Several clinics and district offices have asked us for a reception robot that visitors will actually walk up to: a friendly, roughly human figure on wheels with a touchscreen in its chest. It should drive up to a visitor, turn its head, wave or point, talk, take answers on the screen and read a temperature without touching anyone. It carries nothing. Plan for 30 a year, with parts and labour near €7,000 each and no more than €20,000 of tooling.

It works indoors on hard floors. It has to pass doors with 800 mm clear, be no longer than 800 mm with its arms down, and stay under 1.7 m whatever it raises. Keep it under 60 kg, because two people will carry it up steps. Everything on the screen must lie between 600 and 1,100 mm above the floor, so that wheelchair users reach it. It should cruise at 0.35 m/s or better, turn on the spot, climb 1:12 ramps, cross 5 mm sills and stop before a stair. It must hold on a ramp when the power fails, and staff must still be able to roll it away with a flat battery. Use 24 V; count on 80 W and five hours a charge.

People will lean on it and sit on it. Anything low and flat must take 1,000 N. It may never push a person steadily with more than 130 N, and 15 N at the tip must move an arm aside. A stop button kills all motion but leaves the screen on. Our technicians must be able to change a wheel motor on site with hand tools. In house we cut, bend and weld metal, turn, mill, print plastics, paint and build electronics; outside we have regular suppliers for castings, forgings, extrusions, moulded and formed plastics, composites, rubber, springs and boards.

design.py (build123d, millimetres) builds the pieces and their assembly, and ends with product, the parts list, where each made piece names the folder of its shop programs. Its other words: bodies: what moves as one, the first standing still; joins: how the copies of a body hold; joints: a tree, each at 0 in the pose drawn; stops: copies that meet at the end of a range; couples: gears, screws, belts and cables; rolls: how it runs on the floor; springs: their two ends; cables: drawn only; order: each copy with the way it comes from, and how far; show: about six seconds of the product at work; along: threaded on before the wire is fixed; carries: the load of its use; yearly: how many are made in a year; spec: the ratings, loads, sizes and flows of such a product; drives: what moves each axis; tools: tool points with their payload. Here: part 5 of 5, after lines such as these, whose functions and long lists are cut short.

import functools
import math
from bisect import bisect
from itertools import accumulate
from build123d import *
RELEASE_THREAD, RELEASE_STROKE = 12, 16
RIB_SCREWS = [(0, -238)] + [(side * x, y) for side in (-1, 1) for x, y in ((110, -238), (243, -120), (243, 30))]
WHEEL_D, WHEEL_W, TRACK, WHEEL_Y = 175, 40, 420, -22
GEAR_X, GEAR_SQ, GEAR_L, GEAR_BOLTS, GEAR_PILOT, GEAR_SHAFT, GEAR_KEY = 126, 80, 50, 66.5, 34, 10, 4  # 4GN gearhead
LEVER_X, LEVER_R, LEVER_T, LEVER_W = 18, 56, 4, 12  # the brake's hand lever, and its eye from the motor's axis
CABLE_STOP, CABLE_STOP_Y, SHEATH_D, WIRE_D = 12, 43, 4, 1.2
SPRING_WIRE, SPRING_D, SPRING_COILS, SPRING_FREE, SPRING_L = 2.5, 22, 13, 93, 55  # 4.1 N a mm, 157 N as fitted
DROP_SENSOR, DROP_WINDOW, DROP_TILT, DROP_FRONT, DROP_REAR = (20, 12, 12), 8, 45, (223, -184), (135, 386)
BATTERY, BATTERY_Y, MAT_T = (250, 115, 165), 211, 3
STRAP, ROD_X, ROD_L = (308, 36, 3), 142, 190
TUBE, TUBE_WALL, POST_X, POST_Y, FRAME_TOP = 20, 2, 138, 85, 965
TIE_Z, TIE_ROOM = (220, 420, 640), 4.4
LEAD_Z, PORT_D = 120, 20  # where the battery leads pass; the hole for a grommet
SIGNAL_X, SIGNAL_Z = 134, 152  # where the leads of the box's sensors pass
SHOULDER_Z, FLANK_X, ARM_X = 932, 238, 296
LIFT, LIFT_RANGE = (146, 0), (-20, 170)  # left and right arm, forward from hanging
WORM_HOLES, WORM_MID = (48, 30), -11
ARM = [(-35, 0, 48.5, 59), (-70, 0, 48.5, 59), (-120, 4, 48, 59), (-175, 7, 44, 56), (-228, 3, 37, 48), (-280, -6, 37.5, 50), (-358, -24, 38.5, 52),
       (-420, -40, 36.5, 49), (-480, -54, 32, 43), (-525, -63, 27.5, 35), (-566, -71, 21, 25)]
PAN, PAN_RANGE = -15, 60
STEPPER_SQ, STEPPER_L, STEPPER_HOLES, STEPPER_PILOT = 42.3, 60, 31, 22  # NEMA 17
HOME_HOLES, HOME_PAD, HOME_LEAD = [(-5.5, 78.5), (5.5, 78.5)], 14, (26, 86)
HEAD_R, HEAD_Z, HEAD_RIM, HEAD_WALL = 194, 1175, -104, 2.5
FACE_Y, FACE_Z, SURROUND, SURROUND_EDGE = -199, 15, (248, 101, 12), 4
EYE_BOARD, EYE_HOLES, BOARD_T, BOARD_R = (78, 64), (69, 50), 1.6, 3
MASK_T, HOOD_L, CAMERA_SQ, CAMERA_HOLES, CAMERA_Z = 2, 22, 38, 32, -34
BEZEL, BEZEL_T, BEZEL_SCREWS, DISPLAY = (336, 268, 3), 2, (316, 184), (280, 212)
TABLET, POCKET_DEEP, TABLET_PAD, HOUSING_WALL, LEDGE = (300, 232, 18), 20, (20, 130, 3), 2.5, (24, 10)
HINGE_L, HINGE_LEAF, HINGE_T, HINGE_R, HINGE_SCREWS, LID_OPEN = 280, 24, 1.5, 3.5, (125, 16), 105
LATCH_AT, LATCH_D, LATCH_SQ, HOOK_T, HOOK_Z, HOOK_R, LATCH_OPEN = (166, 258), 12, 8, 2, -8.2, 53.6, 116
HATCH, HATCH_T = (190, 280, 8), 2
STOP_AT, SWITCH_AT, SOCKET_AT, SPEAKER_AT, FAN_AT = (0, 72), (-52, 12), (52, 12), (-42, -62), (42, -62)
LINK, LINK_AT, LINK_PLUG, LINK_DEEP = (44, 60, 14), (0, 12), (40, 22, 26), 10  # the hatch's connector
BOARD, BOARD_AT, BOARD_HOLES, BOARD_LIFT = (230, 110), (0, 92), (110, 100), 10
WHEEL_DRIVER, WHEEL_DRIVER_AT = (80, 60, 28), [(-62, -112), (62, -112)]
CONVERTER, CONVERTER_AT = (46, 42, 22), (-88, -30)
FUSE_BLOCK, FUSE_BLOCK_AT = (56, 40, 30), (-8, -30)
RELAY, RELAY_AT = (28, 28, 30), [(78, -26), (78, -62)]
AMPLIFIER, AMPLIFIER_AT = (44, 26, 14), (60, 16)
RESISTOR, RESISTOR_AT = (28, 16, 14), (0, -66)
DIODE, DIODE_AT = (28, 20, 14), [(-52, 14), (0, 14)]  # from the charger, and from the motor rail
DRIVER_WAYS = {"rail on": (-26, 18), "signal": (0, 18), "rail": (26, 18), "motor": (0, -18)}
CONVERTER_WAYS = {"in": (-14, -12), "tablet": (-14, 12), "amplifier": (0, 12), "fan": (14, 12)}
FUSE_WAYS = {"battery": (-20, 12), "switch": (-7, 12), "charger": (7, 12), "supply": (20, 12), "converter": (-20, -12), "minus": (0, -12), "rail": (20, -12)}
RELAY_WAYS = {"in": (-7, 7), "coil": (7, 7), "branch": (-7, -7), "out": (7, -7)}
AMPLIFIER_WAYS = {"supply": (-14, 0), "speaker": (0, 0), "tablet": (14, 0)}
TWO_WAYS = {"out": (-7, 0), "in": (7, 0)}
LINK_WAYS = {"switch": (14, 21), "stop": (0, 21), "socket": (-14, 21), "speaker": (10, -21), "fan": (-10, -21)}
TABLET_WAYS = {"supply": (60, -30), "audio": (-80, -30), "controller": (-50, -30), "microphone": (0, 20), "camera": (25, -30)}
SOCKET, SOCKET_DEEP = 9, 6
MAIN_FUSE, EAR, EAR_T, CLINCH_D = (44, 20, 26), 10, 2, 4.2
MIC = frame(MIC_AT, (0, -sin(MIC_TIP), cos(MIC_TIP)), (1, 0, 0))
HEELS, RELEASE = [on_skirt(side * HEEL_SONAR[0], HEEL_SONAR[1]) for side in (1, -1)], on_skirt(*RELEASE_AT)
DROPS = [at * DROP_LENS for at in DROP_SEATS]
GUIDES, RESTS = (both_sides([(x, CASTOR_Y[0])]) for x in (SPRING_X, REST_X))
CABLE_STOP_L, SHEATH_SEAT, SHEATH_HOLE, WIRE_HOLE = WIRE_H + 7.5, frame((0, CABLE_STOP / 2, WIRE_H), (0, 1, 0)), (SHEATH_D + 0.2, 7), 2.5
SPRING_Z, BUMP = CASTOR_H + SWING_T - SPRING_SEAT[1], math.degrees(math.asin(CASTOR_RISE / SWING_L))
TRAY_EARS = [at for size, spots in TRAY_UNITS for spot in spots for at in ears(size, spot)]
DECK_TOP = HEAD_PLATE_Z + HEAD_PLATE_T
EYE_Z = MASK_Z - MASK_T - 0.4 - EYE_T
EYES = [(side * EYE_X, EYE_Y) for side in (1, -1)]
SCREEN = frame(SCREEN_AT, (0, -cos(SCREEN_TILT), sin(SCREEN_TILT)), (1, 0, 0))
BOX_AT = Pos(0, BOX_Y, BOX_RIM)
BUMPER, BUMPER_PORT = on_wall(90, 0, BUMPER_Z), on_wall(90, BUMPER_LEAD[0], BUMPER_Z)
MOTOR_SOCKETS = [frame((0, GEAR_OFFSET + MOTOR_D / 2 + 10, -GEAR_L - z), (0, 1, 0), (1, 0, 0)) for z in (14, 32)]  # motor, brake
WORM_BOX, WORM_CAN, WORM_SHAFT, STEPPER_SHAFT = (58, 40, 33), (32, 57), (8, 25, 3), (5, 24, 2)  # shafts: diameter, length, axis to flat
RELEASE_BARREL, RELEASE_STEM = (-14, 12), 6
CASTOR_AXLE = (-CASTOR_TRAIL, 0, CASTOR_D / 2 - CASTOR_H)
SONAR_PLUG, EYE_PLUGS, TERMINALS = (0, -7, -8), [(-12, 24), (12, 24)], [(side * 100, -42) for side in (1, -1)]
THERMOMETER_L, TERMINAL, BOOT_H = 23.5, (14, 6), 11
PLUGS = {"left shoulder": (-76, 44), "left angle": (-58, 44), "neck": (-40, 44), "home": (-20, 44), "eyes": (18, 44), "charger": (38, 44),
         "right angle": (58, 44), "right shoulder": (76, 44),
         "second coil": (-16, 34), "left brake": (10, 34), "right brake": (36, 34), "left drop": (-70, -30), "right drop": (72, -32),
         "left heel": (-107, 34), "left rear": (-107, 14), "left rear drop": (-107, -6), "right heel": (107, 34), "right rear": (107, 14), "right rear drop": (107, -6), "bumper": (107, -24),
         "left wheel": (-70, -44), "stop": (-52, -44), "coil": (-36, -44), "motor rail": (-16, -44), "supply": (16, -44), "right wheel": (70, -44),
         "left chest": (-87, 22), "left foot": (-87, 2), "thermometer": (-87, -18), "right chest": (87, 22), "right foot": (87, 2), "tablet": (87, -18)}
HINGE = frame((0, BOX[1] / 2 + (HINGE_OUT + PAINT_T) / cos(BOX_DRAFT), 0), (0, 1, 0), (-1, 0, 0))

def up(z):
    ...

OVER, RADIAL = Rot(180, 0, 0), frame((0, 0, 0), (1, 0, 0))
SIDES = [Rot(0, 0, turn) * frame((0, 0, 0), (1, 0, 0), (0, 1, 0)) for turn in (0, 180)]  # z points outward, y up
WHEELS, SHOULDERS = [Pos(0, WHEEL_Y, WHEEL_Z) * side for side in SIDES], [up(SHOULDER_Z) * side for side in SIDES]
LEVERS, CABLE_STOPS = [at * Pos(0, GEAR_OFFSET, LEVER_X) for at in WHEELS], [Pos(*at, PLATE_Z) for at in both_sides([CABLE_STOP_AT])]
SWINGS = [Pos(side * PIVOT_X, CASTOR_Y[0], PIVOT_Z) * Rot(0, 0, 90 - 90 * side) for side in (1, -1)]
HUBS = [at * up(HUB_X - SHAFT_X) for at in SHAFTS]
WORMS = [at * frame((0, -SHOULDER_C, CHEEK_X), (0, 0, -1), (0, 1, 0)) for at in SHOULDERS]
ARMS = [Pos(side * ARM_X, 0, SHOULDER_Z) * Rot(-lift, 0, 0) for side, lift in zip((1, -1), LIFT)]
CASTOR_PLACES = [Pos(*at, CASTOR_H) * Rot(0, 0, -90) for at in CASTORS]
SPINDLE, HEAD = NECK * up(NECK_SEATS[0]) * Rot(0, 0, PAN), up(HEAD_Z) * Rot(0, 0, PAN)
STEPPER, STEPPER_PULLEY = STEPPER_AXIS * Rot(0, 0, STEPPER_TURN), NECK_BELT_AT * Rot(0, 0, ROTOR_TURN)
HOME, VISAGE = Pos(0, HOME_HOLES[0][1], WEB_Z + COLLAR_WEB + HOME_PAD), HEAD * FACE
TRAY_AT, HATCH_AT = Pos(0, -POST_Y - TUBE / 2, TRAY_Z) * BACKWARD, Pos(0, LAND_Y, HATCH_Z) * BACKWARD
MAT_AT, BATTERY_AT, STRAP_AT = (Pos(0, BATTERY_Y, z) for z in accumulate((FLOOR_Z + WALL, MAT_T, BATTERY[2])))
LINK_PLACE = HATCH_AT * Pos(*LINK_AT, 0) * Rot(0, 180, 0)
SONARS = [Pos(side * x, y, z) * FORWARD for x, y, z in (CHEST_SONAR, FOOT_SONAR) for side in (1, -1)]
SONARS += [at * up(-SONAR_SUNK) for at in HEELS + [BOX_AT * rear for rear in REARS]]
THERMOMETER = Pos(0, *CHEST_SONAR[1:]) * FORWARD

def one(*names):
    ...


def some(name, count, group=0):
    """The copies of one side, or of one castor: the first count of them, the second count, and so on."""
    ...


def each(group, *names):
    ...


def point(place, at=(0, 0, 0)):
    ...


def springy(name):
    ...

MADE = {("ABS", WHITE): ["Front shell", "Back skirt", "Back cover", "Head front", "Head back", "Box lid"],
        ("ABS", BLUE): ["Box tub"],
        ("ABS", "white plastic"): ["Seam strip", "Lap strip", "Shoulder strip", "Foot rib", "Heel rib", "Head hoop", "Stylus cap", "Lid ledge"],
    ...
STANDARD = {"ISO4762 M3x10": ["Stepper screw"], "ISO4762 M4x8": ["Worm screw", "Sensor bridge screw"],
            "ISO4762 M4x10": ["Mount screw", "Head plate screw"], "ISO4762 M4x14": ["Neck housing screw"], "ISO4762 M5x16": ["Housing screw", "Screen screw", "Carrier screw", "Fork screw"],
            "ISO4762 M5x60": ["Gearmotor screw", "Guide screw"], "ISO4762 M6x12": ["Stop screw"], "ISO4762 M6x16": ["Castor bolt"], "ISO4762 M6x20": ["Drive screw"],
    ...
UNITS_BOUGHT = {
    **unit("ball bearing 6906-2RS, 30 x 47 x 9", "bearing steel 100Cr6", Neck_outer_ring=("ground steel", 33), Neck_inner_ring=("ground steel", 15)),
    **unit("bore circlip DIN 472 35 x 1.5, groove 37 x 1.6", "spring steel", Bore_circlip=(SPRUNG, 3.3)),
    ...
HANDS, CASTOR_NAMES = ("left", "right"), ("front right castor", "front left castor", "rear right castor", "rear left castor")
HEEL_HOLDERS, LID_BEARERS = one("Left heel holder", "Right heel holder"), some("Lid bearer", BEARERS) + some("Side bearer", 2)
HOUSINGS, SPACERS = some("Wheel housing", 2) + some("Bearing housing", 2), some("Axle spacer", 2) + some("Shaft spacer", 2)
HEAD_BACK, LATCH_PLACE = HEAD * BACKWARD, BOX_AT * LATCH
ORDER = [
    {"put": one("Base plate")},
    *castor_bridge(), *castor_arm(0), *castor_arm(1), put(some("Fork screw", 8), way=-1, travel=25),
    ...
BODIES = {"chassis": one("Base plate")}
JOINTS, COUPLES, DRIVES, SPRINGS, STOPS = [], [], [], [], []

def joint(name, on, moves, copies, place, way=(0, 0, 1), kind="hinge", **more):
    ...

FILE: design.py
for k, hand in enumerate(HANDS):
    inward = (0, 0, 2 * k - 1)
    joint(f"{hand} swing", "chassis", f"{hand} castor arm",
          each(k, "Castor arm", "Rest stud", "Rubber rest", "Rest nut") + some("Pivot bush", 2, k) + each(1 - k, "Castor plate") + some("Castor bolt", 4, 1 - k),
          SWINGS[k], (0, -1, 0), range=[0, BUMP])
    SPRINGS.append({"copy": f"Castor spring-{k + 1}", "from": [f"{hand} castor arm", [*GUIDES[k], SPRING_Z]], "to": ["chassis", [*GUIDES[k], SPRING_Z + SPRING_L]]})
    STOPS += [{"joint": f"{hand} swing", "at": 0, "between": each(k, "Rubber rest") + one("Base plate")},
              {"joint": f"{hand} swing", "at": BUMP, "between": each(k, "Castor arm", "Spring guide")}]
    joint(f"{hand} brake lever", "chassis", f"{hand} brake lever", each(k, "Brake lever"), LEVERS[k], inward, range=[0, math.degrees(RELEASE_STROKE / LEVER_R)])
    COUPLES.append({"follows": f"{hand} brake lever", "drive": "brake release", "ratio": math.degrees(1 / LEVER_R), "cable": True})
    joint(f"{hand} wheel", "chassis", f"{hand} wheel",
          each(k, "Wheel gearmotor shaft", "Axle", "Axle spacer", "Key", "Wheel centre", "Tyre", "Wheel washer", "Wheel screw") + some("Inner ring", 2, k), WHEELS[k] * up(TRACK / 2), (0, 0, 1 - 2 * k))
    joint(f"{hand} shoulder", "chassis", f"{hand} arm",
          each(k, "Shoulder shaft", "Shaft spacer", "Shaft circlip", "Shoulder pulley", "Slip washer", "Disc spring", "Slip nut", "Magnet holder", "Magnet", "Arm hub", "Hub cross screw", "Felt ring",
               "Shoulder cap", "Arm") + each(k + 2, "Key") + some("Inner ring", 2, k + 2) + some("Slip lining", 2, k) + some("Hub screw", 4, k) + some("Cap insert", 4, k),
          HUBS[k], inward, range=[end - LIFT[k] for end in LIFT_RANGE])
    joint(f"{hand} worm", "chassis", f"{hand} worm", each(k, "Shoulder gearmotor shaft", "Worm pulley", "Worm pulley screw"), WORMS[k], (0, 0, 1 - 2 * k))
    COUPLES.append({"follows": f"{hand} worm", "drive": f"{hand} shoulder", "between": each(k, "Worm pulley", "Shoulder pulley"), "belt": f"Shoulder belt-{k + 1}"})
    DRIVES += [{"joint": f"{hand} wheel", "by": each(k, "Wheel gearmotor", "Wheel gearmotor shaft"), "rated": 5, "peak": 5, "speed": 360, "brake": True},  # of 8, by the drivers' limit
               {"joint": f"{hand} shoulder", "by": each(k, "Shoulder gearmotor", "Shoulder gearmotor shaft"), "rated": 5, "peak": 5.4, "speed": 60}]  # of 6.4, by the slip hub
joint("neck", "chassis", "head",
      one("Neck spindle", "Spindle spacer", "Spindle circlip", "Neck pulley", "Neck pulley screw", "Head plate", "Stop post", "Stop screw", "Home vane",
          "Head front", "Head back", "Head hoop", "Crown knob", "Knob stud", "Visor", "Face bracket", "Camera")
      + [copy for name in ("Neck inner ring", "Head lug", "Lug insert", "Head screw", "Knob insert", "Eye board", "Eye matrix", "Eye dots", "Camera screw", "Vane screw") for copy in some(name, 2)]
      + some("Head plate screw", 4) + some("Lug screw", 6) + some("Eye screw", 8), SPINDLE, range=[-PAN_RANGE - PAN, PAN_RANGE - PAN])
joint("stepper", "chassis", "stepper rotor", one("Stepper shaft", "Stepper pulley", "Stepper pulley screw"), STEPPER, (0, 0, -1))
COUPLES.append({"follows": "stepper", "drive": "neck", "between": one("Stepper pulley", "Neck pulley"), "belt": "Neck belt-1"})
DRIVES.append({"joint": "neck", "by": one("Stepper", "Stepper shaft"), "rated": 1.5, "peak": 2.1, "speed": 60})  # at 1.4 A
for k, name in enumerate(CASTOR_NAMES):
    joint(f"{name} swivel", f"{HANDS[1 - k]} castor arm" if k < 2 else "chassis", f"{name} fork", each(k, "Castor fork"), CASTOR_PLACES[k])
    joint(name, f"{name} fork", f"{name} wheel", each(k, "Castor wheel"), CASTOR_PLACES[k] * Pos(*CASTOR_AXLE), (0, 1, 0))
joint("lid", "chassis", "lid", one("Box lid", "Lid leaf") + ["Hinge strip-2"] + some("Hinge screw", 3, 1) + some("Rail post", 4) + some("Rail screw", 4) + some("Lid rail", 2)
      + LID_BEARERS + some("Lid ledge", 2) + some("Lid guide", 3), BOX_AT * HINGE, (1, 0, 0), range=[0, LID_OPEN], after={"latch": 90}, holds_by="hand")
joint("latch", "lid", "latch", one("Latch lever", "Latch washer", "Latch hook", "Hook washer", "Hook screw"), LATCH_PLACE, (0, 0, -1), range=[0, LATCH_OPEN],
      holds_by=one("Latch washer", "Box lid"))
joint("stop button", "chassis", "stop button", one("Stop button head"), HATCH_AT * Pos(*STOP_AT, HATCH_T + 39), (0, 0, -1), "slide", range=[0, 5], holds_by=one("Stop button head", "Stop button"))
joint("brake release", "chassis", "release knob", one("Release knob"), RELEASE, kind="slide", range=[0, RELEASE_STROKE], holds_by=one("Release knob", "Release barrel"))
joint("main switch", "chassis", "rocker", one("Rocker"), HATCH_AT * Pos(*SWITCH_AT, HATCH_T + 1.1), (0, 1, 0), range=[0, 16], holds_by=one("Rocker", "Main switch"))
joint("fan", "chassis", "fan rotor", one("Fan rotor"), HATCH_AT * Pos(*FAN_AT, 0))


def joined(how, copies, *to):
    return [[copy, other, how] for copy in copies for other in to]


JOINS = [
    *[join for k in range(4) for join in joined("weld", each(k, "Post"), f"Foot bar-{k % 2 + 1}", f"Side rail-{k // 2 + 1}", *(some("Cross rail", 4) if k % 2 else ["Cross rail-5", "Cross rail-6"]))],
    *joined("weld", ["Stay-1", "Stay-3"], "Cross rail-2"), *joined("weld", ["Stay-2", "Stay-4"], "Cross rail-3"),
    *joined("weld", some("Short stay", 2), "Cross rail-4"), *joined("weld", some("Short stay", 2, 1), "Cross rail-1"),
    *joined("weld", ["Stay-5", "Stay-6"], "Post-1"), *joined("weld", ["Stay-7", "Stay-8"], "Post-3"),
    *joined("weld", some("Shell lug", 2), "Post-4"), *joined("weld", some("Shell lug", 2, 1), "Post-2"),
    *[join for k, shaft in enumerate(some("Axle", 2) + some("Shoulder shaft", 2)) for join in (
        [f"Bore circlip-{k + 1}", HOUSINGS[k], "snap"], *joined("press", some("Inner ring", 2, k) + each(k, "Key"), shaft))],
    *[join for k in (0, 1) for join in (
        *joined("press", some("Carrier dowel", 2, 2 * k), f"Wheel carrier-{k + 1}"), *joined("press", some("Carrier dowel", 2, 2 * k + 1), f"Drive plate-{k + 1}"),
        *joined("press", some("Fork dowel", 2, k), f"Pivot fork-{k + 1}"), *joined("press", some("Pivot bush", 2, k), f"Castor arm-{k + 1}"), [*each(k, "Shaft circlip", "Shoulder shaft"), "snap"],
        *joined("glue", [HEEL_HOLDERS[k]], "Back skirt-1", f"Sonar-{k + 5}"), *joined("glue", each(k, "Rear sonar holder"), "Box tub-1", f"Sonar-{k + 7}"),
        [f"Drop sensor seat-{k + 1}", "Foot rib-1", "glue"], [f"Drop sensor seat-{k + 3}", "Box tub-1", "glue"],
        [*each(k, "Lap strip", "Seam strip"), "glue"], *joined("press", some("Tab insert", 2, k), f"Lap strip-{k + 1}"),
        [f"Heel rib-{k + 1}", "Back skirt-1", "glue"], [f"Rib insert-{len(RIB_SCREWS) + k + 1}", f"Heel rib-{k + 1}", "press"],
        *joined("glue", each(k, "Magnet", "Shoulder shaft"), f"Magnet holder-{k + 1}"), *joined("press", some("Cap insert", 4, k), f"Shoulder cap-{k + 1}"), [*each(k, "Arm", "Shoulder cap"), "glue"],
        [*each(k, "Felt ring", "Arm hub"), "glue"], [*each(k, "Eye matrix", "Eye board"), "solder"], *joined("glue", some("Rail post", 2, k), f"Lid rail-{k + 1}"))],
    ["Neck inner ring-2", "Neck spindle-1", "press"],
    [*one("Neck grommet", "Neck plate"), "snap"], [*one("Neck circlip", "Neck housing"), "snap"], [*one("Spindle circlip", "Neck spindle"), "snap"],
    *joined("glue", one("Head hoop", "Head lug", "Face bracket"), "Head front-1"), [*one("Visor", "Face bracket"), "glue"], *joined("press", some("Lug insert", 2), "Head lug-2"),
    ["Knob insert-1", "Crown knob-1", "press"], ["Knob insert-2", "Head hoop-1", "press"],
    *joined("tie", some("Cable tie", 3), "Post-4"), *joined("tie", some("Cable tie", 3, 1), "Post-2"), *joined("press", some("Terminal boot", 2), "Battery-1"),
    *joined("press", some("Standoff", 6) + some("Clinch nut", len(TRAY_EARS)), "Electronics tray-1"), *joined("snap", some("Tray grommet", 2), "Electronics tray-1"),
    *joined("glue", some("Seam strip", 2) + some("Shoulder strip", 2) + one("Foot rib", "Chest sensor holder", "Left sonar holder", "Right sonar holder", "Microphone"), "Front shell-1"),
    *joined("press", some("Rib insert", len(RIB_SCREWS)), "Foot rib-1"), *joined("glue", some("Sonar", 2) + one("Thermometer"), "Chest sensor holder-1"),
    ["Sonar-3", "Left sonar holder-1", "glue"], ["Sonar-4", "Right sonar holder-1", "glue"],
    *joined("press", some("Bezel insert", 4), "Screen housing-1"), *joined("glue", some("Stylus clip", 2) + some("Tablet pad", 2), "Screen housing-1"), *joined("clamp", one("Stylus rod"), *some("Stylus clip", 2)),
    *joined("glue", some("Stylus cap", 2), "Stylus rod-1"), ["Stylus nib-1", "Stylus cap-2", "glue"], [*one("Main switch", "Hatch"), "snap"],
    *joined("snap", some("Tub grommet", 3), "Box tub-1"), *joined("glue", one("Latch keeper", "Hinge strip", "Battery mat"), "Box tub-1"),
    *joined("glue", ["Hinge strip-2"] + LID_BEARERS + some("Lid ledge", 2) + some("Lid guide", 3), "Box lid-1"),
    *joined("glue", LID_BEARERS, *some("Lid ledge", 2))]


# ---------------------------------------------------------------- Wiring
def laid(d, finish, *corners, ends=("chassis", "chassis"), radius=None):
    """A cable in straight runs with round corners; its ends move with the bodies named, and what lies above the head plate turns with the head."""
    spots = [Vector(*corner) for corner in corners]
    legs = [b - a for a, b in zip(spots, spots[1:])]
    ways, room = [leg.normalized() for leg in legs], [leg.length * (0.9 if k in (0, len(legs) - 1) else 0.48) for k, leg in enumerate(legs)]
    through = [(spots[0], ways[0])]
    for k, corner in enumerate(spots[1:-1]):
        back = min(max((radius or 4.2 * d) * math.tan(math.radians(ways[k].get_angle(ways[k + 1]) / 2)), 8), room[k], room[k + 1])
        through += [(corner - ways[k] * back, ways[k]), (corner + ways[k + 1] * back, ways[k + 1])]
    through.append((spots[-1], ways[-1]))
    bodies = ["head" if at.Z > HEAD_Z + DECK_TOP else {0: ends[0], len(through) - 1: ends[1]}.get(k, "chassis") for k, (at, _) in enumerate(through)]
    return {"d": d, "finish": finish, "through": [[body, [round(v, 2) for v in at], [round(v, 4) for v in way]] for body, (at, way) in zip(bodies, through)]}


def lead(place, at, length, way=1):
    """A terminal, and the first corner of the cable that leaves it."""
    return [point(place, at), point(place, (*at[:2], at[2] + way * length))]


def in_socket(place, at, length):
    """From the floor of a socket whose mouth is at that point."""
    return lead(place, (*at[:2], at[2] - SOCKET_DEEP), length + SOCKET_DEEP)


def on_unit(kind, way, length, off=0):
    size, at, ways = kind
    return in_socket(TRAY_AT, (at[0] + ways[way][0] + off, at[1] + ways[way][1], size[2]), length)


def on_link(way, length, off=0):
    return in_socket(LINK_PLACE, (LINK_WAYS[way][0] + off, LINK_WAYS[way][1], LINK[2]), length)


def hatch_plug(column, row, length):
    return lead(LINK_PLACE, (9 * column - 13.5, 10 * row - 5, LINK[2] - LINK_DEEP + LINK_PLUG[2]), length)


def plug(name, length):
    return lead(TRAY_AT * Pos(*BOARD_AT, 0), (*PLUGS[name], BOARD_LIFT + BOARD_T), length)


def on_tablet(way, length):
    return lead(SCREEN, (*TABLET_WAYS[way], SOCKET_DEEP - BEZEL_T - TABLET[2]), length + SOCKET_DEEP, -1)


def on_hatch(at, u, v, z, length):
    return lead(HATCH_AT, (at[0] + u, at[1] + v, z), length, -1)


def on_eye(k, socket, length):
    return lead(VISAGE * Pos(*EYES[k], 0), (*EYE_PLUGS[socket], EYE_Z - BOARD_T), length, -1)


def up_post(side, lane, z, name):
    """From that height up the back of a rear post, in its lane under the ties, and across to its plug on the controller."""
    x, ends = side * (POST_X + LANES[lane]), plug(name, LEAD_Y + POST_Y + TUBE / 2 - BOARD_LIFT - BOARD_T)
    return [(x, LEAD_Y, z), (x, LEAD_Y, ends[0][2]), *ends[::-1]]


def from_box(side, lane, name):
    """Past the battery, through a grommet and the skirt, and up the post."""
    return [(side * (POST_X + LANES[lane] - 4), 300, SIGNAL_Z), *up_post(side, lane, SIGNAL_Z, name)]


def bowden(k):
    """The sheath from the release's barrel to a cable stop, and in it the wire from the knob to the brake's lever."""
    seat, (tail, corner) = CABLE_STOPS[k] * SHEATH_SEAT, lead(RELEASE, (0, 4.2 * k - 2.1, RELEASE_BARREL[0]), 20, -1)
    way = [corner, (-100, corner[1], corner[2] + 14 * k), point(seat, (0, 0, 50))]
    return [laid(SHEATH_D, DARK, tail, *way, point(seat, (0, 0, -SHEATH_HOLE[1])), radius=30),
            laid(WIRE_D, "steel", point(RELEASE, (0, 2 * k - 1, RELEASE_BARREL[0] + 2.5)), *way, point(LEVERS[k], (2.5 - 5 * k, LEVER_R, 0)),
                 ends=("release knob", f"{HANDS[k]} brake lever"), radius=30)]


RED, DARK, GREY = "red plastic", "black rubber", "grey plastic"
FUSES, STEP_DOWN, AUDIO = (FUSE_BLOCK, FUSE_BLOCK_AT, FUSE_WAYS), (CONVERTER, CONVERTER_AT, CONVERTER_WAYS), (AMPLIFIER, AMPLIFIER_AT, AMPLIFIER_WAYS)
RELAYS, DRIVERS = [(RELAY, at, RELAY_WAYS) for at in RELAY_AT], [(WHEEL_DRIVER, at, DRIVER_WAYS) for at in WHEEL_DRIVER_AT]
PRECHARGE, (BLOCKER, RETURN) = (RESISTOR, RESISTOR_AT, TWO_WAYS), [(DIODE, at, TWO_WAYS) for at in DIODE_AT]
FRONT_GAP, LEAD_Y, LANES = BATTERY_Y - BATTERY[1] / 2 - 3.5, POST_Y + (TUBE + TIE_ROOM) / 2, (-7, -3.2, 0, 3.2, 7)
# Battery, 25.6 V 20 Ah, its posts under boots, through the 20 A main fuse and one pole of the main switch to the fuse block (4 mm2).
# Charging: the socket joins the battery's side of the switch by a blocking diode and a 5 A fuse, so its contacts are dead without the charger.
# The charger's plug ties the third contact to minus, which holds the first stop relay off; a diode on the controller keeps any voltage from that contact out.
# Motor rail, 24 V, fused 15 A, through two stop relays in series: two wheel drivers (each set to 2.4 A), and on the controller, fused 5 A,
# two DRV8871 for the shoulders (1.2 A each) and a DRV8825 for the neck (1.4 A). The first relay fills the rail through 47 ohm (0.6 A), and only then does the second close.
# The controller reads the rail at each of these steps, and so finds a welded contact.
# Whatever the wheel motors give back passes the open relays through the second diode and the charger's fuse into the battery, also with the main switch off.
# So the rail stays under 30 V, and a robot that is pushed faster than 0.7 m/s drags. A 30 V suppressor on the controller takes the spikes.
# Stop loops: each relay's coil lies in series with a contact of the stop button and a transistor of its own. The controller reads the button,
# and after a stop it waits for a touch on the tablet, which stays on.
# Brakes, 24 V 0.25 A each, lie in the second loop. With the stop pressed, the power off or the charger in, their springs hold 5 N m a wheel:
# 114 N, against 44 N on a 1:12 ramp. The knob at the right heel frees both by wire, with no power; a contact at each lever then bars driving.
# Guard: the four drop sensors, the bumper and the two levers' contacts meet in a gate on the controller. If any of them opens or is unplugged, the gate drops
# the second relay and both brakes with no program between, and Zener diodes let the brakes close within 30 ms. It then waits to be rolled clear.
# It cruises at 0.4 m/s and stops in 50, of the 96 by which the front drop sensors lead. Backward, in turns (at the box's corners), down slopes over 1:50 and with anything within 1 m
# it creeps at 0.15 m/s and stops in 10 (8 in a turn, 13 down a 1:12 ramp), inside the bumper's travel. It doesn't move toward anything that a sonar sees within 0.3 m.
# The drivers' limit gives 5 N m a wheel, so on the level it pushes with 114 N at most. Down slopes over 1:50 a tilt sensor on the controller halves the drive, but not the braking. Against a foot or a wall the wheels stall, either way, from a friction of 0.4; their silent tachos stop it.
# 12 V 5 A from the converter, fused 5 A: tablet 2.1 A, amplifier 0.5 A, fan 0.13 A. The tablet takes the camera, the microphone and, by a USB serial lead, the controller; it feeds the amplifier.
# 5 V 2 A on the controller, fused 3 A: two microcontrollers, eyes 0.6 A, eight sonars, four drop sensors, bumper, thermometer, two angle sensors, home switch. Each wheel's Hall sensors go to its driver.
# All leads of the hatch end in one plug, with slack to draw the hatch 150 back and pull it; the cover then comes free.
# The wheel motors' leads and the release cables hang free above the drives; they are undone from above, with the back cover off, before a drive comes out.
CABLES = [
    laid(4, RED, *lead(BATTERY_AT, (*TERMINALS[0], BATTERY[2] + TERMINAL[1]), 48), *in_socket(STRAP_AT, (*TWO_WAYS["in"], STRAP[2] + MAIN_FUSE[2]), 25)[::-1]),
    laid(4, RED, *in_socket(STRAP_AT, (*TWO_WAYS["out"], STRAP[2] + MAIN_FUSE[2]), 32), (3, FRONT_GAP, 270), (3, FRONT_GAP, LEAD_Z + 1), (3, LEAD_Y + 4, LEAD_Z + 1),
         (POST_X + LANES[4], LEAD_Y, LEAD_Z + 10), (POST_X + LANES[4], LEAD_Y, 730), (95, LEAD_Y + 3, 740), (60, 20, 760), *hatch_plug(3, 1, 100)[::-1]),
    laid(4, DARK, *lead(BATTERY_AT, (*TERMINALS[1], BATTERY[2] + TERMINAL[1]), 34), (-3, FRONT_GAP, 250), (-3, FRONT_GAP, LEAD_Z + 1), (-3, LEAD_Y - 2, LEAD_Z + 1),
         (POST_X + LANES[0], LEAD_Y, LEAD_Z + 20), (POST_X + LANES[0], LEAD_Y, 460), (90, LEAD_Y + 3, 500), *on_unit(FUSES, "minus", 110, -2.1)[::-1]),
    # From the hatch's plug to the tray
    laid(4, RED, *hatch_plug(2, 0, 75), *on_unit(FUSES, "switch", 116)[::-1]),
    laid(3, RED, *hatch_plug(3, 0, 85), *on_unit(FUSES, "battery", 106)[::-1]),
    laid(5, DARK, *hatch_plug(2, 1, 92), *on_unit(BLOCKER, "in", 115)[::-1]),
    laid(3, GREY, *hatch_plug(0, 1, 88), *plug("charger", 110)[::-1]),
    laid(4, GREY, *hatch_plug(1, 1, 108), *plug("stop", 100)[::-1]),
    laid(3, DARK, *hatch_plug(1, 0, 66), *on_unit(STEP_DOWN, "fan", 133)[::-1]),
    laid(3, DARK, *hatch_plug(0, 0, 80), *on_unit(AUDIO, "speaker", 127)[::-1]),
    # On the hatch
    *[laid(4, RED, *on_hatch(SWITCH_AT, u, 5.5, -24, 18 + u), *on_link("switch", 28 + u, 2.1 - 0.42 * u)[::-1]) for u in (0, 10)],
    laid(4, GREY, *on_hatch(STOP_AT, 5, 0, HATCH_T - 47, 18), *on_link("stop", 49)[::-1]),
    laid(5, DARK, *on_hatch(SOCKET_AT, 3.8, 0, -12, 28), *on_link("socket", 26)[::-1]),
    laid(3, DARK, *on_hatch(SPEAKER_AT, 0, 18, -36, 15), *on_link("speaker", 37)[::-1]),
    laid(3, DARK, *on_hatch(FAN_AT, 14, 28, -15, 20), *on_link("fan", 21)[::-1]),
    # On the tray
    laid(5, DARK, *on_unit(BLOCKER, "out", 58), *on_unit(FUSES, "charger", 42, -1.7)[::-1]),
    laid(3, RED, *on_unit(RELAYS[1], "branch", 74, 2.1), *on_unit(RETURN, "in", 90)[::-1]),
    laid(3, RED, *on_unit(RETURN, "out", 34), *on_unit(FUSES, "charger", 18, 2.6)[::-1]),
    laid(3.5, RED, *on_unit(FUSES, "rail", 28), *on_unit(RELAYS[0], "in", 28)[::-1]),
    laid(3.5, RED, *on_unit(RELAYS[0], "out", 18), *on_unit(RELAYS[1], "in", 18)[::-1]),
    laid(3, RED, *on_unit(RELAYS[0], "branch", 36), *on_unit(PRECHARGE, "in", 52)[::-1]),
    laid(3, RED, *on_unit(PRECHARGE, "out", 60), *on_unit(RELAYS[1], "branch", 44, -2.1)[::-1]),
    laid(3.5, RED, *on_unit(RELAYS[1], "out", 18), *on_unit(DRIVERS[1], "rail", 20, 2.1)[::-1]),
    laid(3.5, DARK, *on_unit(FUSES, "minus", 52, 2.1), *on_unit(DRIVERS[1], "rail", 54, -2.1)[::-1]),
    laid(5, DARK, *on_unit(DRIVERS[1], "rail on", 26), *on_unit(DRIVERS[0], "rail", 26)[::-1]),
    laid(4, DARK, *on_unit(DRIVERS[0], "rail on", 62), *plug("motor rail", 78)[::-1]),
    laid(3, GREY, *on_unit(RELAYS[0], "coil", 56), *plug("coil", 74)[::-1]),
    laid(3, GREY, *on_unit(RELAYS[1], "coil", 66), *plug("second coil", 84)[::-1]),
    laid(4, DARK, *on_unit(FUSES, "supply", 24), *plug("supply", 42)[::-1]),
    laid(4, DARK, *on_unit(FUSES, "converter", 22), *on_unit(STEP_DOWN, "in", 30)[::-1]),
    laid(3, DARK, *on_unit(STEP_DOWN, "amplifier", 76), *on_unit(AUDIO, "supply", 84)[::-1]),
    # To screen, head and chassis
    laid(4, DARK, *on_unit(STEP_DOWN, "tablet", 60), *on_tablet("supply", 190)[::-1]),
    laid(3, DARK, *on_unit(AUDIO, "tablet", 60), *on_tablet("audio", 182)[::-1]),
    laid(3.5, DARK, *plug("tablet", 72), *on_tablet("controller", 195)[::-1]),
    laid(3, DARK, *lead(MIC, (0, 0, -14), 45, -1), *on_tablet("microphone", 66)[::-1]),
    laid(3.5, DARK, *on_tablet("camera", 160), (4, 0, 870), point(HEAD, (4, 0, FACE_Z)), *lead(VISAGE, (0, 0, CAMERA_Z - 6), 60, -1)[::-1]),
    laid(4.5, GREY, *plug("eyes", 45), (-18, -38, 760), (-4, 0, 870), point(HEAD, (-4, 0, 38)), *on_eye(1, 0, 70)[::-1]),
    laid(4.5, GREY, *on_eye(1, 1, 45), *on_eye(0, 0, 45)[::-1]),
    laid(4, GREY, *plug("neck", 135), (33, 51.5, 900), (33, 51.5, 1026), point(STEPPER, (0, STEPPER_SQ / 2 + 4, 4.5 - STEPPER_L))),
    laid(3, GREY, *plug("home", 142), (36, 58.5, 900), (36, 58.5, 995), (*HOME_LEAD, 1025), *lead(HOME * SIDES[0], (HOME_LEAD[1] - HOME_HOLES[0][1], 9, 8.5), HOME_LEAD[0] - 8.5)[::-1]),
    laid(3.5, GREY, *lead(THERMOMETER, SONAR_PLUG, 26, -1), (109, -140, 565), (109, -40, 565), *plug("thermometer", 43)[::-1]),
    laid(3, DARK, *lead(BOX_AT * BUMPER_PORT, (0, 0, 0), 26, -1), (-80, 366, 130), *from_box(-1, 0, "bumper")),
    *bowden(0), *bowden(1),
    *[cable for k, (hand, x) in enumerate(zip(HANDS, (1, -1))) for cable in (
        laid(7, DARK, *on_unit(DRIVERS[k], "motor", 52), (62 * x, 40, 290), *in_socket(WHEELS[k] * up(GEAR_X) * MOTOR_SOCKETS[0], (0, 0, 0), 50)[::-1]),
        laid(4, DARK, *plug(f"{hand} brake", 92 + 6 * k), (30 * x, 10, 400), (44 * x, 45, 290), *in_socket(WHEELS[k] * up(GEAR_X) * MOTOR_SOCKETS[1], (0, 0, 0), 50)[::-1]),
        laid(4, GREY, *plug(f"{hand} wheel", 52), *on_unit(DRIVERS[k], "signal", 36)[::-1]),
        laid(4, DARK, *plug(f"{hand} shoulder", 83), *lead(WORMS[k] * Pos(WORM_MID - WORM_BOX[0] / 2, 0, -WORM_BOX[2] / 2) * RADIAL, (0, 0, -WORM_CAN[1]), 76, -1)[::-1]),
        laid(3, GREY, *plug(f"{hand} angle", 60), (58 * x, -23, 780), (97.8 * x, 0, 850), (97.8 * x, 0, SHOULDER_Z - 11.5)),
        laid(3.5, GREY, *lead(SONARS[k], SONAR_PLUG, 32, -1), (115 * x, -134, 559), (115 * x, -52, 559), *plug(f"{hand} chest", 31)[::-1]),
        laid(3.5, GREY, *lead(SONARS[k + 2], SONAR_PLUG, 36, -1), (112 * x, -125, 168), (112 * x, -28, 168), (112 * x, -28, 450), *plug(f"{hand} foot", 55)[::-1]),
        laid(3, GREY, *lead(SONARS[k + 4], SONAR_PLUG, 18, -1), (165 * x, 70, 158), (160 * x, 106, 166), ((POST_X + LANES[3]) * x, 106, 180), *up_post(x, 3, 204, f"{hand} heel")),
        laid(3, GREY, *lead(SONARS[k + 6], SONAR_PLUG, 30, -1), *from_box(x, 2, f"{hand} rear")),
        laid(3, GREY, *in_socket(DROPS[k + 2], (0, 0, DROP_SENSOR[2]), 26), *from_box(x, 1, f"{hand} rear drop")),
        laid(3, GREY, *in_socket(DROPS[k], (0, 0, DROP_SENSOR[2]), 34), (106 * x, -130, 168), (106 * x, -22, 168), (106 * x, -22, 450), *plug(f"{hand} drop", 61)[::-1]))]]

product = {
    "name": "Reception robot with chest screen",
    "yearly": 30,
    "pieces": {**{name: {"folder": name.lower().replace(" ", "_"), "material": material, "finish": finish, **springy(name)} for (material, finish), names in MADE.items() for name in names},
               **{name: {"bought": size} for size, names in STANDARD.items() for name in names},
               **{name: {**entry, **springy(name)} for name, entry in UNITS_BOUGHT.items()}},
    "bodies": BODIES,
    "joins": JOINS,
    "joints": JOINTS,
    "couples": COUPLES,
    "drives": DRIVES,
    "springs": SPRINGS,
    "stops": [*STOPS, {"joint": "lid", "at": 0, "between": one("Box lid", "Box tub")}, {"joint": "lid", "at": LID_OPEN, "between": one("Lid leaf", "Tub leaf")},
              {"joint": "latch", "at": 0, "between": one("Latch hook", "Latch keeper")}, {"joint": "latch", "at": LATCH_OPEN, "between": one("Latch hook", "Box lid")}],
    "tools": [{"on": f"Arm-{k + 1}", "at": point(ARMS[k], (0, ARM[-1][1], ARM[-1][0])), "payload_kg": 0} for k in (0, 1)],  # the arms point and wave, and grip nothing
    "rolls": {"along": [0, -1, 0], "wheels": [[f"{hand} wheel", f"Tyre-{k + 1}"] for k, hand in enumerate(HANDS)] + [[name, f"Castor wheel-{k + 1}"] for k, name in enumerate(CASTOR_NAMES)]},
    "carries": [{"on": one("Box lid"), "newtons": 1000}],  # whoever sits or steps on the box
    "cables": CABLES,
    "order": ORDER,
    "show": [{"move": {"roll": 400, "left shoulder": -90, "neck": 45}, "seconds": 1.6},
             {"light": True, "move": {"left shoulder": 0, "right shoulder": 40, "neck": -15}, "seconds": 1.6},
             {"move": {"left shoulder": -35, "right shoulder": 75}, "seconds": 0.7},
             {"move": {"left shoulder": 5, "right shoulder": 110, "neck": -40}, "seconds": 0.7},
             {"move": {"roll": 150, "left shoulder": 0, "right shoulder": 20, "neck": 15}, "seconds": 1.6}],
    "spec": {"grams": 48000, "volts": 24, "watts": 80, "run_hours": 5}}
